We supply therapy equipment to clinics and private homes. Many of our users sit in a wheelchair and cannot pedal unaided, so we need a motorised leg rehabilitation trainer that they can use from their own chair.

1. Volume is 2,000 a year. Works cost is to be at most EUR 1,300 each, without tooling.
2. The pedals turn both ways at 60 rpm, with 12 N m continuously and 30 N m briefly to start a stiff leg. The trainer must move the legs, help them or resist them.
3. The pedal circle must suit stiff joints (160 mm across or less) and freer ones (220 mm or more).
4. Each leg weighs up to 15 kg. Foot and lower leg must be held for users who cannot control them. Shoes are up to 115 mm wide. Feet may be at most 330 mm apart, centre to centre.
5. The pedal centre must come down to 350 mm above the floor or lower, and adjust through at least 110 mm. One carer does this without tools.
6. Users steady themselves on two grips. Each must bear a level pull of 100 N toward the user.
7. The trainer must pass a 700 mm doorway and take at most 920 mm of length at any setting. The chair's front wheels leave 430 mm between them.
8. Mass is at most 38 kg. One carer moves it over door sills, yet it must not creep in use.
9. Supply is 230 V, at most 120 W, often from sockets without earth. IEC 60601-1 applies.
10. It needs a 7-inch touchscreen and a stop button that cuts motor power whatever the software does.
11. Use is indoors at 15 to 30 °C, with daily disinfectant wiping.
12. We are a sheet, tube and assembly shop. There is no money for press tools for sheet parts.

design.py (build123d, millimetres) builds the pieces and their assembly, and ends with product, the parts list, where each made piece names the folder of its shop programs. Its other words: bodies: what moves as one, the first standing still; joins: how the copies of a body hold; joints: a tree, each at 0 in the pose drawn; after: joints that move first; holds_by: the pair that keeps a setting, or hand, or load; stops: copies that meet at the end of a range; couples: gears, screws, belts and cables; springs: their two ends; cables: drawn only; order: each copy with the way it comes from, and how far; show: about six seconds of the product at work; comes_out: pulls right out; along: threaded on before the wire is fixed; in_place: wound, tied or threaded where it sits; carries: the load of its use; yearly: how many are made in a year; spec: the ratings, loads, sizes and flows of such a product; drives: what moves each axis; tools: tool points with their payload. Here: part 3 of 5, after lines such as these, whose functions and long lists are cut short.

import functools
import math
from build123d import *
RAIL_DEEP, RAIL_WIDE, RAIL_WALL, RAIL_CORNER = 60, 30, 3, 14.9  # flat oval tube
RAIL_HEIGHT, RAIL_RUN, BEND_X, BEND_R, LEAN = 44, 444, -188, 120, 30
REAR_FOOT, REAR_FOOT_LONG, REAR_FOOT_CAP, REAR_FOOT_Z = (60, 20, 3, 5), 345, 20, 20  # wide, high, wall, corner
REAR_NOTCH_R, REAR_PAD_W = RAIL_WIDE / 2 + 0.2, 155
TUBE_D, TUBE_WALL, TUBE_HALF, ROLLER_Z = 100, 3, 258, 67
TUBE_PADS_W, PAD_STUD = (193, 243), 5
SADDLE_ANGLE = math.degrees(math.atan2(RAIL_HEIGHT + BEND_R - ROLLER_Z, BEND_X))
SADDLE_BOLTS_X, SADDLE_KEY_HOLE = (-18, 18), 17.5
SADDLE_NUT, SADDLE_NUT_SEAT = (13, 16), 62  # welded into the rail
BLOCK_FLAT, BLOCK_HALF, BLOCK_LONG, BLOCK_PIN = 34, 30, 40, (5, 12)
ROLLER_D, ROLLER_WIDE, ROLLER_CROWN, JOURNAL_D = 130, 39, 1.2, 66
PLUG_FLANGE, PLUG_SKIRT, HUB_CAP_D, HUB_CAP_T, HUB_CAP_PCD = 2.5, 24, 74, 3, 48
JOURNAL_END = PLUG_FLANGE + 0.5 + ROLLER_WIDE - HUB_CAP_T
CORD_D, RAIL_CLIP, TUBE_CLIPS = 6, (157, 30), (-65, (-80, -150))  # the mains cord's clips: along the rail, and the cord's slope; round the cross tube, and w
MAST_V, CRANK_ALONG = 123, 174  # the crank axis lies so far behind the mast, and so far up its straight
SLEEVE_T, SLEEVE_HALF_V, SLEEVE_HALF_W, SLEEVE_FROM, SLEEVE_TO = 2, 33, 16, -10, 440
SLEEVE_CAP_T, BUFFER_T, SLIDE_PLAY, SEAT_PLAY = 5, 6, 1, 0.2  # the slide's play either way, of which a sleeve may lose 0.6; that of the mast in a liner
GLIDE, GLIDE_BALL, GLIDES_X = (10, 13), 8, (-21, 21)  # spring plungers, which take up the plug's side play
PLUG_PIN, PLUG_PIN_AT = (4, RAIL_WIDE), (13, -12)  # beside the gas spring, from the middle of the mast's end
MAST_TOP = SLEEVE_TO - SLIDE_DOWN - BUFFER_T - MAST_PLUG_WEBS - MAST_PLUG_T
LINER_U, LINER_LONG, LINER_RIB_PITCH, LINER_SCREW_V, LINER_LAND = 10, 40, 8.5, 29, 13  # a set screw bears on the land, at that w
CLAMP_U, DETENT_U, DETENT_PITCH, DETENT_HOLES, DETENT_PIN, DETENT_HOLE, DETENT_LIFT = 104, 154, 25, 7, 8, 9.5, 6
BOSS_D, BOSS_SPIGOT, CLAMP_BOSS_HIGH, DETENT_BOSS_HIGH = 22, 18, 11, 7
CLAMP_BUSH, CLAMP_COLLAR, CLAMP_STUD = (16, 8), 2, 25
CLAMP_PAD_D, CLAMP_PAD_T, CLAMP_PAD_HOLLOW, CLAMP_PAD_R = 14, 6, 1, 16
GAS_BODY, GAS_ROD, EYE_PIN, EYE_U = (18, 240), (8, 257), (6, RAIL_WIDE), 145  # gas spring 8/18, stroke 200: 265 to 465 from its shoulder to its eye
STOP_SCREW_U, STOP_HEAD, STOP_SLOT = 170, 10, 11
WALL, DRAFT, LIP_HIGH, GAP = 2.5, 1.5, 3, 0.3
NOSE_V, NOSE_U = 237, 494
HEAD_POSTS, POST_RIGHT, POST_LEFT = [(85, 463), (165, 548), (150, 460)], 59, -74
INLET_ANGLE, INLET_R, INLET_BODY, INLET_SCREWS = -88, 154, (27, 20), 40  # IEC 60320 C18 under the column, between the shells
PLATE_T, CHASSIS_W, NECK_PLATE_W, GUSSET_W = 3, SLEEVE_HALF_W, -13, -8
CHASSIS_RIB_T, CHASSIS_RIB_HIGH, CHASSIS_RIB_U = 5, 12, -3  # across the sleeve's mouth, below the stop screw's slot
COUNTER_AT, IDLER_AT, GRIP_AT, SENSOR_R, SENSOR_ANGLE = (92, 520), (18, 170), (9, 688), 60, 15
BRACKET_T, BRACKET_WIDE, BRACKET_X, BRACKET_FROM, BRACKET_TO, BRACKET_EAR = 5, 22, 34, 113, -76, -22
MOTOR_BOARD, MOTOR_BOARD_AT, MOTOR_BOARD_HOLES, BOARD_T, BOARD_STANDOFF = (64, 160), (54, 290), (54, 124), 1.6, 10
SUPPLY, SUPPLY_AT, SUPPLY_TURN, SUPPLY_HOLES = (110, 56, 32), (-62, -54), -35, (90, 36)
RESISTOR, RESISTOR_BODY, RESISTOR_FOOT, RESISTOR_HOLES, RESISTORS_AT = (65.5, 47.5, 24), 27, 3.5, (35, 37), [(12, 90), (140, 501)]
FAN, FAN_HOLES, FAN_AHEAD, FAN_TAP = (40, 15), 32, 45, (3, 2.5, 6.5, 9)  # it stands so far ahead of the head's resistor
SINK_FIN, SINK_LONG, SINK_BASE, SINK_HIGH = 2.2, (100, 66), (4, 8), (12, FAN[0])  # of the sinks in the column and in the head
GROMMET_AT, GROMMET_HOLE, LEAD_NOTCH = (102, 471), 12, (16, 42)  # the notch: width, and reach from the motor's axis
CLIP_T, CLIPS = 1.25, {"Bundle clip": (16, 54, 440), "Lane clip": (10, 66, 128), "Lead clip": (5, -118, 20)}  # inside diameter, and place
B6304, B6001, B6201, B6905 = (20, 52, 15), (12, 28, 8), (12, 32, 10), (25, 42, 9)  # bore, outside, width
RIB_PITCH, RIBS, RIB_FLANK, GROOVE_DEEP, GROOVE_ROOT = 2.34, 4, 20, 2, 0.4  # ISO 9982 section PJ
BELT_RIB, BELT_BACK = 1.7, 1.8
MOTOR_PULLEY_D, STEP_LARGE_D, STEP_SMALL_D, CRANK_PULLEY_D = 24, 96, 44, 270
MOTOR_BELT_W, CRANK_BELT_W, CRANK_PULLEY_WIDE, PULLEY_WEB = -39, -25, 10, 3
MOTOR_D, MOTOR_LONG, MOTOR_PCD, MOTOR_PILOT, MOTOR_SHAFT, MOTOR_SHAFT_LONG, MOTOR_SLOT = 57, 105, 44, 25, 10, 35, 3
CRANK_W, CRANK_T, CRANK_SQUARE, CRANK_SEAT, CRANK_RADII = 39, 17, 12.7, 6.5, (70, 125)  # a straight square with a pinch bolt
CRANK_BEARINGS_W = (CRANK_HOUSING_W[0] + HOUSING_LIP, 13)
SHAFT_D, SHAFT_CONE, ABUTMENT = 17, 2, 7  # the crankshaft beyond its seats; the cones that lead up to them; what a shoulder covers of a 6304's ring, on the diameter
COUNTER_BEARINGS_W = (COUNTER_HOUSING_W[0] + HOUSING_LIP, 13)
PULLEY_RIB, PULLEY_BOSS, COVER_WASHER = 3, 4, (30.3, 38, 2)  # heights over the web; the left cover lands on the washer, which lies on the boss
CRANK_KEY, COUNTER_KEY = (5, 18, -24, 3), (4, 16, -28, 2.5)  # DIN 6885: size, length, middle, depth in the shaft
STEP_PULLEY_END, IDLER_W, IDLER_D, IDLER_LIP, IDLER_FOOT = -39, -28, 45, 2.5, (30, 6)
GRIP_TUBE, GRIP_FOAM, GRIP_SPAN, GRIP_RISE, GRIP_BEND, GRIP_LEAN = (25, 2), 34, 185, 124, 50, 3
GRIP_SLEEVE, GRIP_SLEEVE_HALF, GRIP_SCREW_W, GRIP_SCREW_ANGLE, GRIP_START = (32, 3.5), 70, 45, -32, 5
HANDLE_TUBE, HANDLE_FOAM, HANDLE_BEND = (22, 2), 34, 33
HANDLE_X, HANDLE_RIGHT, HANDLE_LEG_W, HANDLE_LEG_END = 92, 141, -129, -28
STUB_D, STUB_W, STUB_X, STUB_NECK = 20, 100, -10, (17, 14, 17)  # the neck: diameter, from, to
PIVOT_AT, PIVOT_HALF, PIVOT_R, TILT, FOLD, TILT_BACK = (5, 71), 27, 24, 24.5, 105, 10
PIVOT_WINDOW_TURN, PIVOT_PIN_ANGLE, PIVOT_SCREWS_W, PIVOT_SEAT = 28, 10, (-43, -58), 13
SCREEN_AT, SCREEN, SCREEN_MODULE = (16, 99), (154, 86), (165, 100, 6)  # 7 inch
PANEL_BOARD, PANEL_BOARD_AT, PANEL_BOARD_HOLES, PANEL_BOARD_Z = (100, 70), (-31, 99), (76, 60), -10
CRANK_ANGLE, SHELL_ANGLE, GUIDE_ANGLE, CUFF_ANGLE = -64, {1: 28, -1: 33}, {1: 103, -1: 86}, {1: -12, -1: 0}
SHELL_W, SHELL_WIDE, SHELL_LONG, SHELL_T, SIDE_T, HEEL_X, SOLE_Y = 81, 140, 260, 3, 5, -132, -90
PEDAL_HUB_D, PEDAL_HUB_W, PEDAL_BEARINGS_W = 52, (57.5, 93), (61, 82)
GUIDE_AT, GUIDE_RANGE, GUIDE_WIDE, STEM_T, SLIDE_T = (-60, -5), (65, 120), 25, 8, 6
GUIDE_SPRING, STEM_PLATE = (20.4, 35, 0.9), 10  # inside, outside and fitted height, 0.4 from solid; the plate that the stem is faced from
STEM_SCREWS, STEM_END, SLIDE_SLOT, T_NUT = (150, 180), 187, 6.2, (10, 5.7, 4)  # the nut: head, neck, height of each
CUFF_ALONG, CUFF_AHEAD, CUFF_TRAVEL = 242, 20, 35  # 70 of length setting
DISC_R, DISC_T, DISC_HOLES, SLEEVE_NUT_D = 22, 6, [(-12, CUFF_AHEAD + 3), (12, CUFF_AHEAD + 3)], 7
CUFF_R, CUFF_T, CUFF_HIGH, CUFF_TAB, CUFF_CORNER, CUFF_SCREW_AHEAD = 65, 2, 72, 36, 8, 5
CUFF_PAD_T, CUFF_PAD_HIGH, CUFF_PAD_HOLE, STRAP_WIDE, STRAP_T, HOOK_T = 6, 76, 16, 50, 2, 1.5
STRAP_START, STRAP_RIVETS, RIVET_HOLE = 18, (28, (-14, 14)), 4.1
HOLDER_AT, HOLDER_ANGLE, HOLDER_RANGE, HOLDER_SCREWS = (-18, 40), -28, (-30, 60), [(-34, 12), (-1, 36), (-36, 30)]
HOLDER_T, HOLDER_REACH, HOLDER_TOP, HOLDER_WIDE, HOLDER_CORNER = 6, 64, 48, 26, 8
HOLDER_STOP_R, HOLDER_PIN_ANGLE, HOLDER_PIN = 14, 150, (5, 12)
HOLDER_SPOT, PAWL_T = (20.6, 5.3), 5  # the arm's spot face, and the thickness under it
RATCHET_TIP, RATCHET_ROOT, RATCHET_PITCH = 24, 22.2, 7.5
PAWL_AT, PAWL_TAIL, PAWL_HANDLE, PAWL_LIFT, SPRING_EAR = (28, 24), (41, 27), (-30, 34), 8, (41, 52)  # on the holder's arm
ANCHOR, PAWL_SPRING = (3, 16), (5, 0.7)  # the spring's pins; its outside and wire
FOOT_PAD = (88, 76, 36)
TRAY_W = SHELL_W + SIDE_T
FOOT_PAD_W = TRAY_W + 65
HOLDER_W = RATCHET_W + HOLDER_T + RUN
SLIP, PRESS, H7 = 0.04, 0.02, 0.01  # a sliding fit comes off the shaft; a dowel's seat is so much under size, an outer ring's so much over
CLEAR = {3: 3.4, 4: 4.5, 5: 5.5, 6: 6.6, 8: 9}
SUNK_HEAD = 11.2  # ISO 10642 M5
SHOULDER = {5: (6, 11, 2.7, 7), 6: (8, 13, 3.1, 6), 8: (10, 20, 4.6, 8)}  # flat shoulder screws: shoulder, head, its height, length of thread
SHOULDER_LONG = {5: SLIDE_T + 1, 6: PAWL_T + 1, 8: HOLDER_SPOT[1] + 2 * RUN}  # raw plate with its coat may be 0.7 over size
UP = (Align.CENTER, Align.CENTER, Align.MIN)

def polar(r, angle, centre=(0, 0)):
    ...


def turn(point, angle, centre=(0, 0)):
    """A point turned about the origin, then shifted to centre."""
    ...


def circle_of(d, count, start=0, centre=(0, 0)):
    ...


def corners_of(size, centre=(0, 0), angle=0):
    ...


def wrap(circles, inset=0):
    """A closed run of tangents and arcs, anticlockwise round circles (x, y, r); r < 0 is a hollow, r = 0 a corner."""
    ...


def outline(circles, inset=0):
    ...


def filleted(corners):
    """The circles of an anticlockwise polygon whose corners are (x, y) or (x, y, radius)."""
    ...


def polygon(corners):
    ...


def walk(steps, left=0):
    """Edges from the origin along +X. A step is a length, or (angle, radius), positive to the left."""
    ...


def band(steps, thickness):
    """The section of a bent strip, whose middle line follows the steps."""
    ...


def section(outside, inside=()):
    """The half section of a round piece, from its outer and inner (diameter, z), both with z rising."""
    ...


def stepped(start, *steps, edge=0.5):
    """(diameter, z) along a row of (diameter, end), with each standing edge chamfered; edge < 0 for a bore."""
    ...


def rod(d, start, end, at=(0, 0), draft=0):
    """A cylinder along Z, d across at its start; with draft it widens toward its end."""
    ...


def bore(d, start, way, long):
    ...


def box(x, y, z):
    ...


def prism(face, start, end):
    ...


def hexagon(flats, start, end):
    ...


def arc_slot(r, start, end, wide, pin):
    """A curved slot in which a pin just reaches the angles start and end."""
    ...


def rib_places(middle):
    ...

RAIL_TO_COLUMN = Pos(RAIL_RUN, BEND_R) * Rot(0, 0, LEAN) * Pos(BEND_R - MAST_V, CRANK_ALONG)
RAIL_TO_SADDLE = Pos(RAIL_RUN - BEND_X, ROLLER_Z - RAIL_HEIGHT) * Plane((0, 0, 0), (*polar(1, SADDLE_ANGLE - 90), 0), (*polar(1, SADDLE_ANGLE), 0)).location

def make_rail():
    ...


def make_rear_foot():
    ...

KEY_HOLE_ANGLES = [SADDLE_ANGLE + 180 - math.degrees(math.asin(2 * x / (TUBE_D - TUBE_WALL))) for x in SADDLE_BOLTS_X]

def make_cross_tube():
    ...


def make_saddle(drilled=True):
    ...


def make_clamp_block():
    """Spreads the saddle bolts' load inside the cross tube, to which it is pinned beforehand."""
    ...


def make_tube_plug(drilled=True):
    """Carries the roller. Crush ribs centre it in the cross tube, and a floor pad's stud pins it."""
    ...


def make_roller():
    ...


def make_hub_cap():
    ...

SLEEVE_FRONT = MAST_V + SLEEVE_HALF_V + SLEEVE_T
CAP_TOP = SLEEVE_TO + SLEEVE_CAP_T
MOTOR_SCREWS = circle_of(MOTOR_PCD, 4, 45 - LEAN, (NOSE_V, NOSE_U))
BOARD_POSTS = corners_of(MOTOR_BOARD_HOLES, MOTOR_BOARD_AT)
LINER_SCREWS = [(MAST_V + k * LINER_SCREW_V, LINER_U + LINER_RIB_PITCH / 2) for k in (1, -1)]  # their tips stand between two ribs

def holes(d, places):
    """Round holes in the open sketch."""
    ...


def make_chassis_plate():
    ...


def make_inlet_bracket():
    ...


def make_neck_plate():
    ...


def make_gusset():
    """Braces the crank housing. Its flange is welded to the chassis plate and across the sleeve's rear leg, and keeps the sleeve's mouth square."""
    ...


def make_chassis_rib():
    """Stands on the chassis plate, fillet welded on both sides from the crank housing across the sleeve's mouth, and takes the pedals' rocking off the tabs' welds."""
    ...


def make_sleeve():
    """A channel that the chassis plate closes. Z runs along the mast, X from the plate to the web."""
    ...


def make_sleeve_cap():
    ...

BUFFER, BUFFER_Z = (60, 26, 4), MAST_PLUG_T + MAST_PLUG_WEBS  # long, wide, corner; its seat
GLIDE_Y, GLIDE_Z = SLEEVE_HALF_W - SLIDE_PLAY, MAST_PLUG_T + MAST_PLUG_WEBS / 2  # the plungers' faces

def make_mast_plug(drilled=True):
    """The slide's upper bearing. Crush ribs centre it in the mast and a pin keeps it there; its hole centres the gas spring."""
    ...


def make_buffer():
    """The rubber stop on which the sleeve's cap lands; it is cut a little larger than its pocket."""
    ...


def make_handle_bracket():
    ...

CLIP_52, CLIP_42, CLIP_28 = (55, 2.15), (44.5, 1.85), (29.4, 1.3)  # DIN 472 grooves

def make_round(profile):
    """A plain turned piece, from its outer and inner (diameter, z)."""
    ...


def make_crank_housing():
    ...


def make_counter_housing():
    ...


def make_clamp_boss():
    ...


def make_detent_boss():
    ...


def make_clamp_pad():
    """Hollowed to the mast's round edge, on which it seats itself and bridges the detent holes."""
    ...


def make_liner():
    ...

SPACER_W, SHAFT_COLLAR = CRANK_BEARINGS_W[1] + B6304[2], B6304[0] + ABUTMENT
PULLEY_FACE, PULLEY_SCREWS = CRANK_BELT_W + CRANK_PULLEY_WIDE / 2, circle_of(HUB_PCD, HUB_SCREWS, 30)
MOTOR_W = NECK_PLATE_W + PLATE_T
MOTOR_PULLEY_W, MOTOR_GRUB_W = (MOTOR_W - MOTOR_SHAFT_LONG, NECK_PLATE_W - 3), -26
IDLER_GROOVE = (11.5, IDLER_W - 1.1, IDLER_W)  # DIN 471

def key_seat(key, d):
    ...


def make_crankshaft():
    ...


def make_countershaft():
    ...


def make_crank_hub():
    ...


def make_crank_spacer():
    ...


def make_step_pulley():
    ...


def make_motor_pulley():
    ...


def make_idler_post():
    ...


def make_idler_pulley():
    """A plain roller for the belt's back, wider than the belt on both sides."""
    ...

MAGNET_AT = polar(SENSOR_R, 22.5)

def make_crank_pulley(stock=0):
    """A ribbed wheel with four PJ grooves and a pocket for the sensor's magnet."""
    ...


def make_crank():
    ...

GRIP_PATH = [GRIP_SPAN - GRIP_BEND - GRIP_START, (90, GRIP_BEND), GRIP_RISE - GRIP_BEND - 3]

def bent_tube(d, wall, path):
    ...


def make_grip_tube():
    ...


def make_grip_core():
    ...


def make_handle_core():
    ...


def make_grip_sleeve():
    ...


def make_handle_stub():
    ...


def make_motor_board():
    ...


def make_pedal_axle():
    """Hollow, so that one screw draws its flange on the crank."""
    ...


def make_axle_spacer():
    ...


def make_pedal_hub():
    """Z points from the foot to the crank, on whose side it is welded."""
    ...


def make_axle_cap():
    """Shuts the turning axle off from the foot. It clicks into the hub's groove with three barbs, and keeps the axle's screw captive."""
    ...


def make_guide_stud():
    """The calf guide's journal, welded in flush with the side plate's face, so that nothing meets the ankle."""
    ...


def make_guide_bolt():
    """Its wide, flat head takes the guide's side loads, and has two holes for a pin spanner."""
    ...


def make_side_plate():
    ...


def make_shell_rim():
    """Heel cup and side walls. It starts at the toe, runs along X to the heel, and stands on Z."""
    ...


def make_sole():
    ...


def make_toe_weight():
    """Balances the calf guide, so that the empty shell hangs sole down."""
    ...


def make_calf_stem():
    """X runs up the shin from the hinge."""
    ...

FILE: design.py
def make_calf_slide():
    """Its slot runs on a shoulder screw, and on the nut of the thumb screw."""
    low = STEM_SCREWS[0] - CUFF_TRAVEL + (SLIDE_SLOT - SHOULDER[5][0]) / 2
    high = STEM_SCREWS[1] + CUFF_TRAVEL + (T_NUT[0] - math.sqrt(SLIDE_SLOT ** 2 - T_NUT[1] ** 2)) / 2
    with BuildPart() as slide:
        with BuildSketch():
            add(polygon([(low - 12, -GUIDE_WIDE / 2, 6), (CUFF_ALONG + 24, -GUIDE_WIDE / 2, 6), (CUFF_ALONG + 24, GUIDE_WIDE / 2, 6), (low - 12, GUIDE_WIDE / 2, 6)]))
            with Locations(((low + high) / 2, 0)):
                SlotCenterToCenter(high - low, SLIDE_SLOT, mode=Mode.SUBTRACT)
            holes(CLEAR[5], [(CUFF_ALONG + x, y - CUFF_AHEAD) for x, y in DISC_HOLES])
        extrude(amount=SLIDE_T)
    return slide.part


def make_cuff_disc():
    """Carries the calf shell on one screw, so that its angle can be set."""
    with BuildPart() as disc:
        with BuildSketch():
            add(outline([(0, 0, DISC_R), *((*at, 7) for at in DISC_HOLES[::-1])]))
            holes(SLEEVE_NUT_D + 0.2, [(0, 0)])
            holes(5, DISC_HOLES)
        extrude(amount=DISC_T)
    return disc.part


# The cuff's shell and pad start on its inner side and run along X to the back of the calf, the strap to the front; Z lies along the shin.
CUFF_PATH = [CUFF_TAB, (180, CUFF_R + CUFF_T / 2), 12]
CUFF_PAD_PATH = [17, (180, CUFF_R - CUFF_PAD_T / 2), 12]
STRAP_CORNER, STRAP_FLAT = 32, 3
HOOK_R = CUFF_R + CUFF_T + HOOK_T / 2
HOOK_PATH = [12, (-100, HOOK_R)]  # from the outer side
STRAP_FRONT = 2 * CUFF_R + CUFF_T + HOOK_T - STRAP_CORNER - 2 * STRAP_FLAT * math.sin(math.radians(60))
STRAP_PATH = [CUFF_TAB + 1 - STRAP_START, (60, STRAP_CORNER), STRAP_FLAT, (60, STRAP_FRONT), STRAP_FLAT, (60, STRAP_CORNER), CUFF_TAB + 1, (100, HOOK_R + (HOOK_T + STRAP_T) / 2), 5]


def make_calf_shell():
    ahead, heights = STRAP_RIVETS
    with BuildPart() as shell:
        extrude(band(CUFF_PATH, CUFF_T), CUFF_HIGH / 2, both=True)
        fillet(shell.edges().filter_by(Axis.Y), CUFF_CORNER)
        add([bore(SLEEVE_NUT_D + 0.2, (CUFF_TAB - CUFF_SCREW_AHEAD, -5, 0), (0, 1, 0), 10), *(bore(RIVET_HOLE, (CUFF_TAB - ahead, -5, z), (0, 1, 0), 10) for z in heights)], mode=Mode.SUBTRACT)
    return shell.part


def make_calf_pad():
    with BuildPart() as pad:
        extrude(band(CUFF_PAD_PATH, CUFF_PAD_T), CUFF_PAD_HIGH / 2, both=True)
        add(bore(CUFF_PAD_HOLE, (CUFF_PAD_PATH[0] - CUFF_SCREW_AHEAD, -5, 0), (0, 1, 0), 10), mode=Mode.SUBTRACT)  # for the cuff screw's nut
    return pad.part


def make_calf_strap():
    """Loop webbing: riveted inside the shell, led round the shin and closed on the hook tape on the shell's back."""
    ahead, heights = STRAP_RIVETS
    with BuildPart() as strap:
        extrude(band(STRAP_PATH, STRAP_T), STRAP_WIDE / 2, both=True)
        add([bore(RIVET_HOLE, (ahead - STRAP_START, -5, z), (0, 1, 0), 10) for z in heights], mode=Mode.SUBTRACT)
    return strap.part


def make_hook_tape():
    with BuildPart() as tape:
        extrude(band(HOOK_PATH, HOOK_T), STRAP_WIDE / 2, both=True)
    return tape.part


HOLDER_PIN_AT = polar(HOLDER_STOP_R, HOLDER_PIN_ANGLE, HOLDER_AT)
HUB_HOLLOW = (0, 0, -PEDAL_HUB_D / 2 - 0.5)
TOOTH_ANGLES = [90 + HOLDER_ANGLE + HOLDER_RANGE[0] + k * RATCHET_PITCH for k in range(round((HOLDER_RANGE[1] - HOLDER_RANGE[0]) / RATCHET_PITCH) + 1)]
HOLDER_FOOT = [(*HOLDER_SCREWS[2], 8), (*HOLDER_SCREWS[0], 7.5), HUB_HOLLOW, (*HOLDER_SCREWS[1], 7.5)]


def make_holder_spacer():
    """Holds the ratchet off the side plate, to make room for the pawl's screw and spring."""
    with BuildPart() as spacer:
        with BuildSketch():
            add(outline([*HOLDER_FOOT, (*HOLDER_AT, 10)]))
            holes(CLEAR[5], HOLDER_SCREWS)
            holes(CLEAR[8], [HOLDER_AT])
        extrude(amount=HOLDER_T)
    return spacer.part


def ratchet():
    """The holder plate's outline: a tooth for each setting, whose steep face keeps the holder from opening."""
    teeth = [(*polar(r, angle, HOLDER_AT), 0) for angle in TOOTH_ANGLES for r in (RATCHET_ROOT, RATCHET_TIP)]
    first, last = ((*polar(RATCHET_TIP, angle, HOLDER_AT), 0) for angle in (TOOTH_ANGLES[0] - RATCHET_PITCH, TOOTH_ANGLES[-1] + 3 * RATCHET_PITCH))
    return outline([*HOLDER_FOOT, first, *teeth, last])


def make_holder_plate(side):
    with BuildPart() as plate:
        with BuildSketch():
            add(ratchet())
            holes(8, [HOLDER_AT])
            holes(HOLDER_PIN[0] - PRESS, [HOLDER_PIN_AT])
        extrude(amount=HOLDER_T)
        with Locations(*[(*at, HOLDER_T) for at in HOLDER_SCREWS]):
            CounterSinkHole(CLEAR[5] / 2, SUNK_HEAD / 2, counter_sink_angle=90)
        if side < 0:
            mirror(about=Plane.XY, mode=Mode.REPLACE)
    return plate.part


PAWL = [(0.1, RATCHET_ROOT + 0.1, 0), (7, 22.6, -3.2), (*PAWL_AT, 7), (*PAWL_TAIL, 4), (*PAWL_HANDLE, 4.5), (-1.9, 26, -2)]


def make_pawl():
    """It clicks over the teeth as the holder is pushed shut, and a pull draws it deeper in. Lifting its handle frees the foot."""
    with BuildPart() as pawl:
        with BuildSketch():
            add(outline(PAWL))
            holes(SHOULDER[6][0] + 0.05, [PAWL_AT])
            holes(ANCHOR[0], [PAWL_TAIL])
        extrude(amount=PAWL_T)
    return pawl.part


SPRING_LONG = math.dist(PAWL_TAIL, SPRING_EAR) - ANCHOR[0]


def make_pawl_spring():
    d, wire = PAWL_SPRING
    return make_round(([(d, 0), (d, SPRING_LONG)], [(d - 2 * wire, 0), (d - 2 * wire, SPRING_LONG)]))


HOLDER_FOLD = (90, 2 * HOLDER_T)
HOLDER_BEND = HOLDER_TOP + HOLDER_T / 2 - HOLDER_FOLD[1]  # where the upright part ends
HOLDER_X = (HOLDER_REACH - HOLDER_WIDE / 2, HOLDER_REACH + HOLDER_WIDE / 2)
HOLDER_CHEEK = [(0, 0, 22), (HOLDER_X[1] - 14, 22, 14), (HOLDER_X[1], HOLDER_BEND, 0), (HOLDER_X[0], HOLDER_BEND, 0), (HOLDER_X[0] - 2.5, HOLDER_BEND - 1, -2.5), (*SPRING_EAR, 5), (16, 47, -19)]
HOLDER_ACROSS = FOOT_PAD_W + HOLDER_WIDE / 2 - HOLDER_W - HOLDER_T / 2 - HOLDER_FOLD[1]
PAWL_STOP_HOLE = 6
PAWL_STOP_AT = polar((PAWL_STOP_HOLE - ANCHOR[0]) / 2, 103, turn((PAWL_TAIL[0] - PAWL_AT[0], PAWL_TAIL[1] - PAWL_AT[1]), -PAWL_LIFT, PAWL_AT))


def holder_cheek():
    """The upright part of the holder's arm, with its pivot, its stop slot, and the holes for the pawl's screw and pins."""
    pin = HOLDER_PIN_ANGLE - HOLDER_ANGLE
    with BuildSketch() as cheek:
        add(outline(HOLDER_CHEEK))
        for d, at in ((SHOULDER[8][0] + 0.05, (0, 0)), (6, PAWL_AT), (PAWL_STOP_HOLE, PAWL_STOP_AT), (ANCHOR[0], SPRING_EAR)):
            holes(d, [at])
        add(arc_slot(HOLDER_STOP_R, pin - HOLDER_RANGE[1], pin - HOLDER_RANGE[0], HOLDER_PIN[0] + 0.5, HOLDER_PIN[0]), mode=Mode.SUBTRACT)
    return cheek.face()


def make_holder_arm(side):
    with BuildPart() as arm:
        extrude(holder_cheek(), HOLDER_T)
        across = Plane((HOLDER_X[0], HOLDER_BEND, HOLDER_T / 2), (0, 1, 0), (1, 0, 0))
        extrude(across * band([HOLDER_FOLD, HOLDER_ACROSS], HOLDER_T), HOLDER_WIDE, dir=(1, 0, 0))
        fillet(arm.edges().filter_by(Axis.Y).group_by(Axis.Z)[-1], HOLDER_CORNER)
        add([rod(*HOLDER_SPOT, HOLDER_T), bore(CLEAR[6], (HOLDER_REACH, HOLDER_TOP, FOOT_PAD_W - HOLDER_W), (0, 1, 0), HOLDER_T)], mode=Mode.SUBTRACT)
        if side < 0:
            mirror(about=Plane.XY, mode=Mode.REPLACE)
    return arm.part


FOOT_PAD_SEAT, FOOT_PAD_SLEEVE = 12, 10  # the screw clamps through a steel sleeve


def make_foot_pad():
    """A soft cushion for the instep; Z is up, and its parting lies at the origin."""
    long, wide, high = FOOT_PAD
    top, bottom = high * 0.4, high * 0.6
    with BuildPart() as pad:
        for reach, edge in ((top, 12), (bottom, 19)):
            with BuildSketch():
                RectangleRounded(long, wide, 32)
            extrude(amount=reach, taper=4)
            fillet(pad.edges().group_by(Axis.Z)[-1], edge)
            mirror(about=Plane.XY, mode=Mode.REPLACE)
        add([rod(FOOT_PAD_SLEEVE - 0.4, top - FOOT_PAD_SEAT, top), rod(19, top - FOOT_PAD_SEAT, -bottom, draft=2)], mode=Mode.SUBTRACT)
    return pad.part


# ================================================================ Standard parts and bought units

KEY_FLATS = {2: 2, 3: 2.5, 4: 3, 5: 4, 6: 5, 8: 6}


def shank(d, long):
    return [(d - 1, -long), (d, 0.5 - long), (d, 0)]


def cross_recess(d, top):
    return [box((-a, a), (-b, b), (top - 0.4 * d, top)) for a, b in ((0.45 * d, 0.1 * d), (0.1 * d, 0.45 * d))]


@functools.cache
def make_socket_screw(d, long):
    head = {5: 8.5, 6: 10, 8: 13}[d]
    with BuildPart() as screw:
        revolve(section([*shank(d, long), (head, 0), (head, 0.9 * d), (0.9 * head, d)]), Axis.Z)
        add(hexagon(KEY_FLATS[d], 0.45 * d, d), mode=Mode.SUBTRACT)
    return screw.part


@functools.cache
def make_button_screw(d, long):
    head, high = {3: 5.7, 4: 7.6, 5: 9.5, 6: 10.5, 8: 14}[d], 0.55 * d
    with BuildPart() as screw:
        revolve(section([*shank(d, long), (head, 0), (head, 0.15 * high), (0.9 * head, 0.4 * high), (0.7 * head, 0.75 * high), (0.45 * head, high)]), Axis.Z)
        add(hexagon(KEY_FLATS[d - 1] if d < 8 else 5, 0.35 * high, high), mode=Mode.SUBTRACT)
    return screw.part


@functools.cache
def make_pan_screw(d, long, pointed=False):
    head, high = (1.9 * d, 0.83 * d) if pointed else (5.6, 2.4)
    point = [(0.2 * d, -long), (d, 0.8 * d - long), (d, 0)] if pointed else shank(d, long)
    with BuildPart() as screw:
        revolve(section([*point, (head, 0), (head, 0.55 * high), (0.62 * head, high)]), Axis.Z)
        add(cross_recess(d, high), mode=Mode.SUBTRACT)
    return screw.part


@functools.cache
def make_cap_screw():
    with BuildPart() as screw:
        revolve(section([(2.6, -16), (4, -14.5), (4, -2), (8, 0)]), Axis.Z)
        add(hexagon(2.8, -2, 0), mode=Mode.SUBTRACT)
    return screw.part


@functools.cache
def make_sunk_screw():
    with BuildPart() as screw:
        revolve(section([(4, -16), (5, -15.5), (5, (5 - SUNK_HEAD) / 2), (SUNK_HEAD, 0)]), Axis.Z)
        add(hexagon(3, -2.2, 0), mode=Mode.SUBTRACT)
    return screw.part


@functools.cache
def make_shoulder_screw(d):
    """Z0 is the face of its shoulder."""
    shoulder, head, high, long = SHOULDER[d]
    top = SHOULDER_LONG[d] + high
    with BuildPart() as screw:
        revolve(section([*shank(d, long), (shoulder, 0), (shoulder, top - high), (head, top - high), (head, top - 0.6), (head - 1.2, top)]), Axis.Z)
        add(hexagon(KEY_FLATS[d] - 1, top - high, top), mode=Mode.SUBTRACT)
    return screw.part


@functools.cache
def make_set_screw(long, d=4):
    with BuildPart() as screw:
        revolve(section(shank(d, long)), Axis.Z)
        add(hexagon(d / 2, -2.5, 0), mode=Mode.SUBTRACT)
    return screw.part


@functools.cache
def make_nut(d, flats, high, collar=0):
    with BuildPart() as nut:
        add(hexagon(flats, 0, high))
        if collar:
            revolve(section([(0.94 * flats, high), (0.8 * flats, high + collar)]), Axis.Z)
        add(rod(d, 0, high + collar), mode=Mode.SUBTRACT)
    return nut.part


@functools.cache
def make_dome_nut():
    with BuildPart() as nut:
        add([hexagon(10, 0, 4.8), rod(9.5, 4.8, 7.25)])
        with Locations((0, 0, 7.25)):
            Sphere(4.75)
        add(rod(6, 0, 7.2), mode=Mode.SUBTRACT)
    return nut.part


@functools.cache
def make_ring(inside, outside, start, end):
    """A washer, bush or insert."""
    return make_round(([(outside, start), (outside, end)], [(inside, start), (inside, end)]))


@functools.cache
def make_disc_spring():
    """As fitted, pressed half flat."""
    inside, outside, high = GUIDE_SPRING
    return make_round(([(outside, 0), (outside, 0.5), (inside + 2, high)], [(outside - 2, 0), (inside, high - 0.5), (inside, high)]))


def make_t_nut():
    """Z0 is the underside of its head."""
    head, neck, high = T_NUT
    with BuildPart() as nut:
        Box(head, head, high, align=UP)
        Box(head, neck, high, align=(Align.CENTER, Align.CENTER, Align.MAX))
        add(rod(5, -high, high), mode=Mode.SUBTRACT)
    return nut.part


def make_sleeve_nut():
    return make_round(([(SLEEVE_NUT_D, -6), (SLEEVE_NUT_D, 0), (15, 0), (15, 1), (12, 2)], [(5, -6), (5, 2)]))


def make_clamp_bush():
    """Z0 is the underside of its collar."""
    with BuildPart() as bush:
        add([hexagon(19, 0, CLAMP_COLLAR), rod(CLAMP_BUSH[0], 0, -CLAMP_BUSH[1])])
        add(rod(10, -CLAMP_BUSH[1], CLAMP_COLLAR), mode=Mode.SUBTRACT)
    return bush.part


@functools.cache
def make_pin(d, long):
    return make_round((stepped(0, (d, long), edge=0.3),))


@functools.cache
def make_spring_pin(d, long):
    with BuildPart() as pin:
        revolve(section(stepped(0, (d + 0.04, long), edge=0.6), [(0.6 * d, 0), (0.6 * d, long)]), Axis.Z)
        add(box((0, d), (-0.3, 0.3), (0, long)), mode=Mode.SUBTRACT)
    return pin.part


def race(bearing):
    return bearing[0] + 0.32 * (bearing[1] - bearing[0])


@functools.cache
def make_inner_ring(bearing):
    return make_ring(bearing[0], race(bearing), 0, bearing[2])


@functools.cache
def make_outer_ring(bearing):
    return make_round((stepped(0, (bearing[1], bearing[2]), edge=0.3), [(race(bearing) + 0.1, 0), (race(bearing) + 0.1, bearing[2])]))


@functools.cache
def make_circlip(inside, outside, thick):
    with BuildPart() as clip:
        with BuildSketch():
            Circle(outside / 2)
            Circle(inside / 2, mode=Mode.SUBTRACT)
            Rectangle(outside, outside / 6, align=(Align.MIN, Align.CENTER), mode=Mode.SUBTRACT)
        extrude(amount=thick)
    return clip.part


def make_belt(circles):
    """An endless PJ belt with its ribs inward; the circles are those of its ribs' roots."""
    path, half = wrap(circles), RIBS * RIB_PITCH / 2
    root = GROOVE_ROOT / 2 + GROOVE_DEEP * math.tan(math.radians(RIB_FLANK))
    tip = root - BELT_RIB * math.tan(math.radians(RIB_FLANK))
    ribs = [(n, z + off) for z in rib_places(0) for n, off in ((0, -root), (-BELT_RIB, -tip), (-BELT_RIB, tip), (0, root))]
    start = Plane(path @ 0, (path % 0).cross(Vector(0, 0, 1)), -(path % 0))
    with BuildPart() as belt:
        sweep(start * Face(Wire.make_polygon([(0, -half), *ribs, (0, half), (BELT_BACK, half), (BELT_BACK, -half)])), path)
    return belt.part


def make_motor_stator():
    with BuildPart() as motor:
        revolve(section(stepped(-2, (MOTOR_PILOT, 0), (MOTOR_D, 22), (MOTOR_D - 1, MOTOR_LONG - 18), (MOTOR_D, MOTOR_LONG), edge=0.4),
                        [(MOTOR_SHAFT + 0.06, -2), (MOTOR_SHAFT + 0.06, 20), (29, 20), (29, 85), (MOTOR_SHAFT + 0.06, 85), (MOTOR_SHAFT + 0.06, 96), (0, 96), (0, MOTOR_LONG)]), Axis.Z)
        add([rod(5, 0, 10, at) for at in circle_of(MOTOR_PCD, 4, 45)], mode=Mode.SUBTRACT)
    return motor.part


def make_motor_rotor():
    with BuildPart() as rotor:
        revolve(section(stepped(-MOTOR_SHAFT_LONG, (MOTOR_SHAFT - 0.02, 20.1), (28, 84.9), (MOTOR_SHAFT - 0.02, 95))), Axis.Z)
        add(box((MOTOR_SHAFT / 2 - 0.5, 10), (-5, 5), (-MOTOR_SHAFT_LONG, -8)), mode=Mode.SUBTRACT)
    return rotor.part


def make_gas_cylinder():
    d, long = GAS_BODY
    return make_round((stepped(-long, (d, 0), (8, SLEEVE_CAP_T + 11)), [(GAS_ROD[0] + 0.06, -long), (GAS_ROD[0] + 0.06, -8), (0, -8), (0, SLEEVE_CAP_T + 11)]))


def make_gas_rod():
    with BuildPart() as gas:
        add([rod(GAS_ROD[0], 0, GAS_ROD[1]), bore(15, (0, -5, 0), (0, 1, 0), 10)])
        add(bore(6.1, (0, -6, 0), (0, 1, 0), 12), mode=Mode.SUBTRACT)
    return gas.part


def make_detent_body():
    """Z0 is its shoulder."""
    start = -DETENT_BOSS_HIGH - SLEEVE_T
    with BuildPart() as body:
        add([rod(14, start, 0), hexagon(16, 0, 4)])
        add([rod(DETENT_PIN + 0.05, start, 4), rod(11, start + 2, start + 4 + DETENT_LIFT)], mode=Mode.SUBTRACT)
    return body.part


def make_detent_pin():
    start = -DETENT_BOSS_HIGH - SLEEVE_T
    pin = [(DETENT_PIN - 2, start - 8), (DETENT_PIN, start - 7), (DETENT_PIN, start + 2), (10.8, start + 2), (10.8, start + 4), (DETENT_PIN, start + 4), (DETENT_PIN, 4.2)]
    return make_round((pin + [(19, 4.2), (19, 7), (16, 10), (17, 13), (24, 16), (24, 19.5), (21, 21)],))


def make_glide():
    """A spring plunger, its ball pushed in by half of its travel; Z0 is its face."""
    d, long = GLIDE
    with BuildPart() as glide:
        revolve(section(stepped(-long, (d, 0), edge=0.3)), Axis.Z)
        with Locations((0, 0, SLIDE_PLAY - GLIDE_BALL / 2)):
            Sphere(GLIDE_BALL / 2)
    return glide.part


def make_clamp_knob():
    with BuildPart() as knob:
        with BuildSketch(Plane.XZ):
            with Locations((0, 18)):
                Ellipse(26.5, 19)
            Rectangle(30, 40, align=(Align.MIN, Align.MIN), mode=Mode.INTERSECT)
        revolve(axis=Axis.Z)
        revolve(section(shank(10, CLAMP_STUD)), Axis.Z)
    return knob.part


def make_pivot_knob():
    with BuildPart() as knob:
        Cylinder(21, 16, align=UP)
        fillet(knob.edges().sort_by(Axis.Z)[-1], 3)
        add(rod(10, 0, 13), mode=Mode.SUBTRACT)
    return knob.part


def make_thumb_screw():
    return make_round((shank(5, 16) + stepped(0, (20, 4)),))


def make_foam(path, inside, outside, closed=0, openings=()):
    """A foam sleeve, as it lies on its bent tube."""
    with BuildPart() as foam:
        add(bent_tube(outside, (outside - inside) / 2, path))
        if closed:
            end = walk(path)[-1]
            add(make_round(([(outside, 0), (outside, closed - 1.5), (outside - 3, closed)],)).moved(Plane(end @ 1, z_dir=end % 1).location))
        add([bore(d, at, Vector(way) * k, outside) for at, way in openings for d, k in ((10, 1), (STUB_D + 0.4, -1))], mode=Mode.SUBTRACT)
    return foam.part


def make_handle_plug():
    d, wall = HANDLE_TUBE
    return make_round(([(d - 2 * wall - 1, -10), (d - 2 * wall + 0.04, -9), (d - 2 * wall + 0.04, 0), (d, 0), (d, 2), (d - 3, 3.5)], [(12, -10), (12, 0), (0, 0), (0, 3.5)]))


def make_blanking_plug():
    d = SADDLE_KEY_HOLE + 0.04  # over its ribs
    return make_round(([(d - 1, -6), (d, -5), (d, 0), (20, 0), (20, 0.4), (16, 1)], [(d - 3, -6), (d - 3, -0.4), (0, -0.4), (0, 1)]))


def make_tube_insert(size, wall, corner, head, edge):
    """A ribbed plug for a rectangular or oval tube."""
    with BuildPart() as plug:
        with BuildSketch():
            RectangleRounded(*size, corner)
        extrude(amount=head)
        fillet(plug.edges().group_by(Axis.Z)[-1], edge)
        with BuildSketch():
            RectangleRounded(size[0] - 2 * wall + 0.06, size[1] - 2 * wall + 0.06, corner - wall + 0.03)  # over its ribs
            RectangleRounded(size[0] - 2 * wall - 4, size[1] - 2 * wall - 4, max(corner - wall - 2, 1), mode=Mode.SUBTRACT)
        extrude(amount=-14)
    return plug.part


def make_floor_pad(d, high):
    return make_round(([(d - 3, -high), (d - 2, 0.5 - high), (d, 0), (PAD_STUD, 0), (PAD_STUD, 7.5), (PAD_STUD - 1, 8)],))


def make_pillar(long):
    """A hexagon standoff, M4 outside at Z0 and inside at its top."""
    with BuildPart() as pillar:
        add(hexagon(7, 0, long))
        revolve(section(shank(4, 8)), Axis.Z)
        add(rod(4, long - 10, long), mode=Mode.SUBTRACT)
    return pillar.part


def make_grommet():
    d = GROMMET_HOLE
    return make_round(([(d + 1, -1.5), (d + 1.6, 0), (d, 0), (d, PLATE_T), (d + 1.6, PLATE_T), (d + 1, PLATE_T + 1.5)], [(d - 4, -1.5), (d - 4, PLATE_T + 1.5)]))


def make_cable_clip(d):
    """A P-clip that hangs under Z0, round cables along Y."""
    centre = (0, -5, -d / 2 - CLIP_T)
    with BuildPart() as clip:
        add([bore(d + 2 * CLIP_T, centre, (0, 1, 0), 10), box((0, d / 2 + 11), (-5, 5), (-2 * CLIP_T, 0))])
        add([bore(d, centre, (0, 1, 0), 10), rod(CLEAR[3], 0, -2 * CLIP_T, (d / 2 + 7, 0))], mode=Mode.SUBTRACT)
    return clip.part


def make_rivet():
    return make_round(([(2, -6.4), (5.6, -5.4), (7, -4), (4, -4), (4, 0), (7, 0), (5.6, 1.4), (2, 2.4)],))


def make_supply():
    """A potted supply in a plastic case, with threaded inserts in its base and a lead from each end."""
    with BuildPart() as supply:
        Box(*SUPPLY, align=UP)
        fillet(supply.edges().filter_by(Axis.Z), 4)
        add([rod(3, 0, 7, at) for at in corners_of(SUPPLY_HOLES)], mode=Mode.SUBTRACT)
    return supply.part


def make_resistor():
    long, wide, high = RESISTOR
    with BuildPart() as resistor:
        Box(long, wide, RESISTOR_FOOT, align=UP)
        Box(long, RESISTOR_BODY, high, align=UP)
        add([rod(CLEAR[4], 0, RESISTOR_FOOT, at) for at in corners_of(RESISTOR_HOLES)], mode=Mode.SUBTRACT)
    return resistor.part


def make_fan():
    size, thick = FAN
    with BuildPart() as fan:
        with BuildSketch():
            RectangleRounded(size, size, 3)
            holes(size - 2, [(0, 0)])
            holes(CLEAR[3], corners_of((FAN_HOLES, FAN_HOLES)))
            Circle(size / 4)
        extrude(amount=thick)
        with BuildSketch(Plane.XY.offset(thick)):
            with PolarLocations(0, 2, 45, 180):
                Rectangle(size - 1, 2)
        extrude(amount=-2)
    return fan.part


def make_crank_sensor():
    with BuildPart() as sensor:
        add([rod(8, -11, 10.5), hexagon(11, 0, 3)])
    return sensor.part


INLET_MOUTH = filleted([(-8, -12), (3, -12), (8, -7), (8, 7), (3, 12), (-8, 12)])
CORD_EXIT, WALL_PLUG = (0, 36, 19), (35, 38, 14)


def inlet_pins(squeeze=0):
    return [box((squeeze - 4, -squeeze), (y - 1 + squeeze, y + 1 - squeeze), (-14, -1)) for y in (-7, 7)]


def make_inlet():
    with BuildPart() as inlet:
        extrude(outline([(0, -20, 5), (8, -13, 3.5), (8, 13, 3.5), (0, 20, 5), (-8, 13, 3.5), (-8, -13, 3.5)]), 3)
        extrude(polygon([(*p, 2) for p in corners_of(INLET_BODY[::-1])]), -23)
        add(prism(outline(INLET_MOUTH), -14, 3), mode=Mode.SUBTRACT)
        add(inlet_pins())
        add([rod(3.4, 0, 3, at) for at in circle_of(INLET_SCREWS, 2, 90)], mode=Mode.SUBTRACT)
    return inlet.part


def make_cord_plug():
    """Angled, so that the cord leaves to the rear, midway between the shells."""
    _, end, high = CORD_EXIT
    with BuildPart() as plug:
        with BuildSketch(Plane.XY.offset(3)):
            RectangleRounded(20, 28, 4)
        extrude(amount=high + 4)
        fillet(plug.edges().group_by(Axis.Z)[-1], 3)
        with BuildSketch(Plane.XY.offset(3)):
            add(outline(INLET_MOUTH))
            offset(amount=-0.3, kind=Kind.INTERSECTION)
        extrude(amount=-16.5)
        add(bore(CORD_D + 3, CORD_EXIT, (0, -1, 0), end))
        add(inlet_pins(PRESS), mode=Mode.SUBTRACT)
    return plug.part


def make_wall_plug():
    """It lies on Z0, and its cord comes in along Y."""
    wide, long, high = WALL_PLUG
    with BuildPart() as plug:
        extrude(polygon([(-6, 0), (6, 0), (wide / 2, long / 2, 8), (wide / 2, long), (-wide / 2, long), (-wide / 2, long / 2, 8)]), high)
        add([bore(4, (x, long, high / 2), (0, 1, 0), 19) for x in (-9.5, 9.5)])
    return plug.part


def make_screen():
    with BuildPart() as screen:
        Box(*SCREEN_MODULE, align=(Align.CENTER, Align.CENTER, Align.MAX))
        Box(*SCREEN, WALL - 0.3, align=UP)
    return screen.part


def make_button(thread, head, high, deep):
    return make_round(([(thread - 2, -deep), (thread - 2, -10), (thread, -10), (thread, 0), (head, 0), (head, high - 1), (head - 2, high)],))


def make_lamp():
    with BuildPart() as lamp:
        revolve(section([(3.8, 0), (3.8, 1), (3, 1), (3, 3.7), (2.2, 4.7), (0.6, 5.1)]), Axis.Z)
        add(box((-1.5, 1.5), (-0.25, 0.25), (-4, 0)))
    return lamp.part


# ================================================================ Frames

SIDES = (1, -1)
SIDE_VIEW = Rot(90, 0, 0)
RAIL = Pos(BEND_X - RAIL_RUN, 0, RAIL_HEIGHT) * SIDE_VIEW
REAR = Pos(BEND_X - RAIL_RUN + REAR_FOOT[0] / 2, 0, REAR_FOOT_Z) * SIDE_VIEW
FRONT = Pos(0, 0, ROLLER_Z) * SIDE_VIEW
SADDLE = RAIL * RAIL_TO_SADDLE
BODY = RAIL * RAIL_TO_COLUMN
NOSE = BODY * Pos(NOSE_V, NOSE_U) * Rot(0, 0, -LEAN)
ROTOR = NOSE * Rot(0, 0, 90)
COUNTER = BODY * Pos(*COUNTER_AT)
GRIPS = BODY * Pos(*GRIP_AT) * Rot(0, 0, -LEAN - GRIP_LEAN)
PIVOT = NOSE * Pos(*PIVOT_AT) * Rot(0, 0, -TILT)
PIVOT_TURNED = PIVOT * Rot(0, 0, PIVOT_WINDOW_TURN)
DISPLAY = PIVOT * Rot(0, -90, 0)
LEVEL = BODY * Rot(0, 0, -LEAN)
INLET = BODY * Rot(0, 0, INLET_ANGLE) * Plane((INLET_R, 0, 0), (0, 0, 1), (1, 0, 0)).location
CRANK = {s: LEVEL * Rot(0, 0, CRANK_ANGLE + 90 * (1 - s)) for s in SIDES}
PEDAL = {s: LEVEL * Pos(*polar(s * CRANK_RADII[0], CRANK_ANGLE)) * Rot(0, 0, SHELL_ANGLE[s]) for s in SIDES}
AXLE = {s: CRANK[s] * Pos(CRANK_RADII[0], 0) for s in SIDES}
GUIDE = {s: PEDAL[s] * Pos(*GUIDE_AT) * Rot(0, 0, GUIDE_ANGLE[s]) for s in SIDES}
DISC = {s: GUIDE[s] * Pos(CUFF_ALONG, -CUFF_AHEAD) for s in SIDES}
CUFF = {s: DISC[s] * Rot(0, 0, CUFF_ANGLE[s]) * Pos(0, CUFF_SCREW_AHEAD) for s in SIDES}
HOLDER = {s: PEDAL[s] * Pos(*HOLDER_AT) * Rot(0, 0, HOLDER_ANGLE) for s in SIDES}
TURNED_OVER = Rot(180, 0, 0)


def out(side, w, at=(0, 0)):
    """At w on that side, with Z pointing outward."""
    return Pos(*at, side * w) * Rot(90 * (1 - side), 0, 0)


def inward(side, w, at=(0, 0)):
    return out(side, w, at) * TURNED_OVER


def layer(side, w, thick, at=(0, 0)):
    """For a flat piece that lies the same way up on both sides."""
    return Pos(*at, w if side > 0 else -w - thick)


def facing(at, way, x=None):
    return Plane(origin=tuple(at), x_dir=x or Plane(origin=(0, 0, 0), z_dir=tuple(way)).x_dir, z_dir=tuple(way)).location

PLUG = BODY * facing((MAST_V, MAST_TOP, 0), (0, 1, 0), (1, 0, 0))
SINKS = [BODY * facing((*at, CHASSIS_W + PLATE_T), (0, -1, 0), (1, 0, 0)) for at in RESISTORS_AT]
CORD_SCREWS = [RAIL * Pos(RAIL_CLIP[0], 0, -RAIL_WIDE / 2) * Rot(0, 0, RAIL_CLIP[1] - 90),
               *(FRONT * facing((*polar(TUBE_D / 2, TUBE_CLIPS[0]), w), (*polar(-1, TUBE_CLIPS[0]), 0), (*polar(1, TUBE_CLIPS[0] - 90), 0)) for w in TUBE_CLIPS[1])]
CORD_CLIPS = [screw * Pos(-CORD_D / 2 - 7, 0) for screw in CORD_SCREWS]
ON_FLOOR = Pos(36, 200, 0)


def across(side, ahead, w, way):
    """For a piece of the cuff that starts so far ahead of the calf's centre, and runs to the back (1) or the front (-1)."""
    return facing((0, -ahead, side * w), (side * way, 0, 0), (0, way, 0))


if __name__ == "__main__":
    plate_top = CHASSIS_W + PLATE_T
    rail_cap = make_tube_insert((RAIL_DEEP, RAIL_WIDE), RAIL_WALL, RAIL_CORNER, 3, 2)
    foot_cap = make_tube_insert(REAR_FOOT[:2], *REAR_FOOT[2:], REAR_FOOT_CAP, 2.5)
    rear_pad, front_pad = make_floor_pad(26, REAR_FOOT_Z - REAR_FOOT[1] / 2), make_floor_pad(24, ROLLER_Z - TUBE_D / 2)
    resistor, tube_plug, roller, hub_cap, liner = make_resistor(), make_tube_plug(), make_roller(), make_hub_cap(), make_liner()
    near_pillar, far_pillar = make_pillar(POST_RIGHT - plate_top), make_pillar(CHASSIS_W - POST_LEFT)
    grip_tube, grip_core, stub, handle_core, handle_plug = make_grip_tube(), make_grip_core(), make_handle_stub(), make_handle_core(), make_handle_plug()
    grip_foam = make_foam([GRIP_SPAN - GRIP_BEND - GRIP_SLEEVE_HALF - 1, *GRIP_PATH[1:]], GRIP_TUBE[0] - 0.6, GRIP_FOAM, 3)
    crank, axle, axle_spacer, pedal_hub = make_crank(), make_pedal_axle(), make_axle_spacer(), make_pedal_hub()
    side_plate, rim, sole, stem, slide, disc = make_side_plate(), make_shell_rim(), make_sole(), make_calf_stem(), make_calf_slide(), make_cuff_disc()
    calf_shell, calf_pad, strap, rivet, thumb_screw = make_calf_shell(), make_calf_pad(), make_calf_strap(), make_rivet(), make_thumb_screw()
    toe_weight, guide_stud, guide_bolt, t_nut, sleeve_nut, hook_tape = make_toe_weight(), make_guide_stud(), make_guide_bolt(), make_t_nut(), make_sleeve_nut(), make_hook_tape()
    holder_spacer, pawl, pawl_spring, foot_pad = make_holder_spacer(), make_pawl(), make_pawl_spring(), make_foot_pad()
    washer_4 = make_ring(4.3, 9, 0, 0.8)
    grip_side = {s: GRIPS * Pos(0, 0, s * GRIP_START) * Rot(0, -90 * s, 0) for s in SIDES}
    grip_screws = GRIPS * Rot(0, 0, GRIP_SCREW_ANGLE)
    handle = NOSE * facing((HANDLE_X, 0, HANDLE_RIGHT), (0, 1, 0), (0, 0, -1))
    stubs = [NOSE * facing((BRACKET_X + BRACKET_T, 0, STUB_W), (1, 0, 0), (0, 0, 1)), NOSE * facing((STUB_X, 0, BRACKET_TO), (0, 0, -1), (1, 0, 0))]
    motor_board = BODY * Pos(*MOTOR_BOARD_AT, plate_top - BOARD_STANDOFF) * Rot(0, 180, 0)
    supply = BODY * Pos(*SUPPLY_AT, CHASSIS_W) * Rot(0, 0, SUPPLY_TURN) * TURNED_OVER
    resistors = [BODY * inward(1, CHASSIS_W, RESISTORS_AT[0]), BODY * Pos(*RESISTORS_AT[1], plate_top + SINK_BASE[1]) * Rot(0, 0, 90)]
    glide, cord_clip, axle_cap = make_glide(), make_cable_clip(CORD_D), make_axle_cap()
    panel_board = DISPLAY * Pos(*PANEL_BOARD_AT, PANEL_BOARD_Z)
    tray = {s: PEDAL[s] * facing((HEEL_X + SHELL_LONG, SOLE_Y, s * (TRAY_W + SHELL_WIDE / 2)), (0, 1, 0), (-1, 0, 0)) for s in SIDES}
    pad_top = {s: HOLDER[s] * facing((HOLDER_REACH, HOLDER_TOP, s * FOOT_PAD_W), (0, 1, 0), (1, 0, 0)) for s in SIDES}
    clamp, detent = (BODY * facing((SLEEVE_FRONT, u, 0), (1, 0, 0), (0, 1, 0)) for u in (CLAMP_U, DETENT_U))
    pad_z = MAST_V + RAIL_DEEP / 2 - SLEEVE_FRONT
    crank_belt = [(0, 0, CRANK_PULLEY_D / 2), (*COUNTER_AT, STEP_SMALL_D / 2), (*IDLER_AT, -IDLER_D / 2 - BELT_BACK)]
    motor_belt = [(*COUNTER_AT, STEP_LARGE_D / 2), (NOSE_V, NOSE_U, MOTOR_PULLEY_D / 2)]

    assembly = Compound(children=[
        # Base
        RAIL * make_rail(),  # Rail-1
        REAR * make_rear_foot(),  # Rear foot-1
        RAIL * facing((0, 0, 0), (-1, 0, 0), (0, 1, 0)) * rail_cap,  # Rail cap-1
        *[REAR * out(s, REAR_FOOT_LONG / 2) * foot_cap for s in SIDES],  # Foot cap
        *[REAR * facing((0, -REAR_FOOT[1] / 2, s * REAR_PAD_W), (0, 1, 0)) * rear_pad for s in SIDES],  # Rear pad
        *[SADDLE * Pos(x, 0, SADDLE_NUT_SEAT) * make_ring(8, SADDLE_NUT[0], 0, SADDLE_NUT[1]) for x in SADDLE_BOLTS_X],  # Saddle nut
        SADDLE * make_saddle(),  # Saddle-1
        FRONT * make_cross_tube(),  # Cross tube-1
        FRONT * Rot(0, 0, SADDLE_ANGLE - 90) * make_clamp_block(),  # Clamp block-1
        SADDLE * Pos(0, 0, TUBE_D / 2 - 0.5) * TURNED_OVER * make_spring_pin(*BLOCK_PIN),  # Block pin-1
        *[SADDLE * Pos(x, 0, BLOCK_FLAT) * TURNED_OVER * make_socket_screw(8, 40) for x in SADDLE_BOLTS_X],  # Saddle bolt
        *[FRONT * facing((*polar(TUBE_D / 2, angle), 0), (*polar(1, angle), 0)) * make_blanking_plug() for angle in KEY_HOLE_ANGLES],  # Blanking plug
        *[FRONT * Pos(0, 0, s * TUBE_HALF) * Rot(0, 90 * (1 - s), 0) * tube_plug for s in SIDES],  # Tube plug
        *[FRONT * facing((0, -TUBE_D / 2, s * w), (0, 1, 0)) * front_pad for s in SIDES for w in TUBE_PADS_W],  # Front pad
        *[FRONT * out(s, TUBE_HALF + PLUG_FLANGE + 0.5 + ROLLER_WIDE / 2) * roller for s in SIDES],  # Roller
        *[FRONT * Pos(0, 0, s * (TUBE_HALF + JOURNAL_END)) * Rot(0, 90 * (1 - s), 0) * hub_cap for s in SIDES],  # Hub cap
        *[FRONT * Rot(0, 90 * (1 - s), 0) * Pos(*at, TUBE_HALF + JOURNAL_END + HUB_CAP_T) * make_cap_screw() for s in SIDES for at in circle_of(HUB_CAP_PCD, 3, 60)],  # Cap screw
        PLUG * make_mast_plug(),  # Mast plug-1
        *[PLUG * facing((x, GLIDE_Y, GLIDE_Z), (0, 1, 0)) * glide for x in GLIDES_X],  # Plug glide
        BODY * Pos(MAST_V + PLUG_PIN_AT[0], MAST_TOP + PLUG_PIN_AT[1], -RAIL_WIDE / 2) * make_spring_pin(*PLUG_PIN),  # Plug pin-1
        PLUG * Pos(0, 0, BUFFER_Z) * make_buffer(),  # Buffer-1
        BODY * facing((MAST_V, EYE_U, 0), (0, 1, 0), (-1, 0, 0)) * make_gas_rod(),  # Gas spring rod-1
        BODY * Pos(MAST_V, EYE_U, -RAIL_WIDE / 2) * make_spring_pin(*EYE_PIN),  # Eye pin-1
        BODY * Pos(MAST_V, STOP_SCREW_U, RAIL_WIDE / 2) * make_socket_screw(6, 8),  # Stop screw-1
        # Chassis and height slide
        BODY * Pos(0, 0, CHASSIS_W) * make_chassis_plate(),  # Chassis plate-1
        BODY * facing((SLEEVE_FRONT - SLEEVE_T / 2, SLEEVE_FROM, CHASSIS_W), (0, 1, 0), (0, 0, -1)) * make_sleeve(),  # Sleeve-1
        BODY * facing((MAST_V, SLEEVE_TO, 0), (0, 1, 0), (1, 0, 0)) * make_sleeve_cap(),  # Sleeve cap-1
        BODY * Pos(0, 0, NECK_PLATE_W) * make_neck_plate(),  # Neck plate-1
        BODY * Pos(0, 0, GUSSET_W) * make_gusset(),  # Gusset-1
        BODY * facing((0, CHASSIS_RIB_U, plate_top), (0, -1, 0), (1, 0, 0)) * make_chassis_rib(),  # Chassis rib-1
        BODY * make_crank_housing(),  # Crank housing-1
        COUNTER * make_counter_housing(),  # Counter housing-1
        grip_screws * make_grip_sleeve(),  # Grip sleeve-1
        NOSE * facing((BRACKET_X + BRACKET_T / 2, 0, BRACKET_FROM), (0, 1, 0), (0, 0, -1)) * make_handle_bracket(),  # Handle bracket-1
        INLET * Pos(0, 0, -PLATE_T) * Rot(0, 0, 90) * make_inlet_bracket(),  # Inlet bracket-1
        clamp * make_clamp_boss(),  # Clamp boss-1
        detent * make_detent_boss(),  # Detent boss-1
        *[BODY * facing((MAST_V + k * (RAIL_DEEP - RAIL_WIDE) / 2, LINER_U, 0), (k, 0, 0), (0, 0, 1)) * liner for k in (1, -1)],  # Liner
        *[BODY * Pos(*at, LINER_LAND + 10) * make_set_screw(10, 5) for at in LINER_SCREWS],  # Liner screw
        *[BODY * Pos(*at, plate_top) * make_nut(5, 8, 2.5) for at in LINER_SCREWS],  # Liner nut
        BODY * facing((MAST_V, SLEEVE_TO, 0), (0, 1, 0)) * make_gas_cylinder(),  # Gas spring cylinder-1
        BODY * facing((MAST_V, CAP_TOP, 0), (0, 1, 0), (1, 0, 0)) * make_nut(8, 13, 6.8, 2.4),  # Gas spring nut-1
        clamp * Pos(0, 0, pad_z) * make_clamp_pad(),  # Clamp pad-1
        clamp * Pos(0, 0, CLAMP_BOSS_HIGH) * make_clamp_bush(),  # Clamp bush-1
        clamp * Pos(0, 0, pad_z + CLAMP_PAD_T + CLAMP_STUD) * make_clamp_knob(),  # Clamp knob-1
        detent * Pos(0, 0, DETENT_BOSS_HIGH) * make_detent_body(),  # Detent body-1
        detent * Pos(0, 0, DETENT_BOSS_HIGH) * make_detent_pin(),  # Detent pin-1
        # Drive
        CRANK[1] * make_crankshaft(),  # Crankshaft-1
        *[BODY * Pos(0, 0, w) * make_inner_ring(B6304) for w in CRANK_BEARINGS_W],  # Crank bearing inner
        *[BODY * Pos(0, 0, w) * make_outer_ring(B6304) for w in CRANK_BEARINGS_W],  # Crank bearing outer
        BODY * Pos(0, 0, SPACER_W) * make_circlip(45.6, CLIP_52[0], 2),  # Crank circlip-1
        CRANK[1] * key_seat(CRANK_KEY, SHAFT_D),  # Crank key-1
        CRANK[1] * make_crank_hub(),  # Crank hub-1
        CRANK[1] * make_crank_pulley(),  # Crank pulley-1
        *[CRANK[1] * out(-1, PULLEY_WEB - PULLEY_FACE, at) * washer_4 for at in PULLEY_SCREWS],  # Pulley washer
        *[CRANK[1] * out(-1, PULLEY_WEB - PULLEY_FACE + 0.8, at) * make_button_screw(4, 8) for at in PULLEY_SCREWS],  # Pulley screw
        CRANK[1] * Pos(*MAGNET_AT, PULLEY_FACE - 3) * make_pin(6, 3),  # Magnet-1
        CRANK[1] * out(-1, PULLEY_WEB + PULLEY_BOSS - PULLEY_FACE) * make_ring(*COVER_WASHER[:2], 0, COVER_WASHER[2]),  # Cover washer-1
        CRANK[1] * make_crank_spacer(),  # Crank spacer-1
        COUNTER * make_countershaft(),  # Countershaft-1
        *[COUNTER * Pos(0, 0, w) * make_inner_ring(B6001) for w in COUNTER_BEARINGS_W],  # Counter bearing inner
        *[COUNTER * Pos(0, 0, w) * make_outer_ring(B6001) for w in COUNTER_BEARINGS_W],  # Counter bearing outer
        COUNTER * Pos(0, 0, COUNTER_BEARINGS_W[1] + B6001[2]) * make_circlip(23.6, CLIP_28[0], 1.2),  # Counter circlip-1
        COUNTER * key_seat(COUNTER_KEY, B6001[0]),  # Counter key-1
        COUNTER * make_step_pulley(),  # Step pulley-1
        COUNTER * out(-1, -STEP_PULLEY_END) * make_ring(5.5, 18, 0, 2),  # Step pulley washer-1
        COUNTER * out(-1, 2 - STEP_PULLEY_END) * make_socket_screw(5, 12),  # Step pulley screw-1
        NOSE * Pos(0, 0, MOTOR_W) * make_motor_stator(),  # Motor stator-1
        ROTOR * Pos(0, 0, MOTOR_W) * make_motor_rotor(),  # Motor rotor-1
        *[BODY * out(-1, -NECK_PLATE_W, at) * make_socket_screw(5, 10) for at in MOTOR_SCREWS],  # Motor screw
        ROTOR * make_motor_pulley(),  # Motor pulley-1
        ROTOR * facing((MOTOR_SHAFT / 2 - 0.5 + 6, 0, MOTOR_GRUB_W), (1, 0, 0)) * make_set_screw(6),  # Motor pulley screw-1
        BODY * Pos(*IDLER_AT) * make_idler_post(),  # Idler post-1
        BODY * Pos(*IDLER_AT, IDLER_W) * make_inner_ring(B6201),  # Idler inner-1
        BODY * Pos(*IDLER_AT, IDLER_W) * make_outer_ring(B6201),  # Idler outer-1
        BODY * Pos(*IDLER_AT) * make_idler_pulley(),  # Idler pulley-1
        BODY * Pos(*IDLER_AT, IDLER_W - 1) * make_circlip(IDLER_GROOVE[0], 15.4, 1),  # Idler circlip-1
        BODY * Pos(*IDLER_AT, plate_top) * make_ring(8.4, 22, 0, 2),  # Idler washer-1
        BODY * Pos(*IDLER_AT, plate_top + 2) * make_button_screw(8, 16),  # Idler screw-1
        BODY * Pos(0, 0, CRANK_BELT_W) * make_belt(crank_belt),  # Crank belt-1
        BODY * Pos(0, 0, MOTOR_BELT_W) * make_belt(motor_belt),  # Motor belt-1
        # Electrics
        *[BODY * inward(1, plate_top, at) * make_ring(3, 4.2, 0, BOARD_STANDOFF) for at in BOARD_POSTS],  # Board standoff
        motor_board * make_motor_board(),  # Motor board-1
        *[motor_board * Pos(*at, BOARD_T) * make_pan_screw(3, 6) for at in corners_of(MOTOR_BOARD_HOLES)],  # Board screw
        supply * make_supply(),  # Supply-1
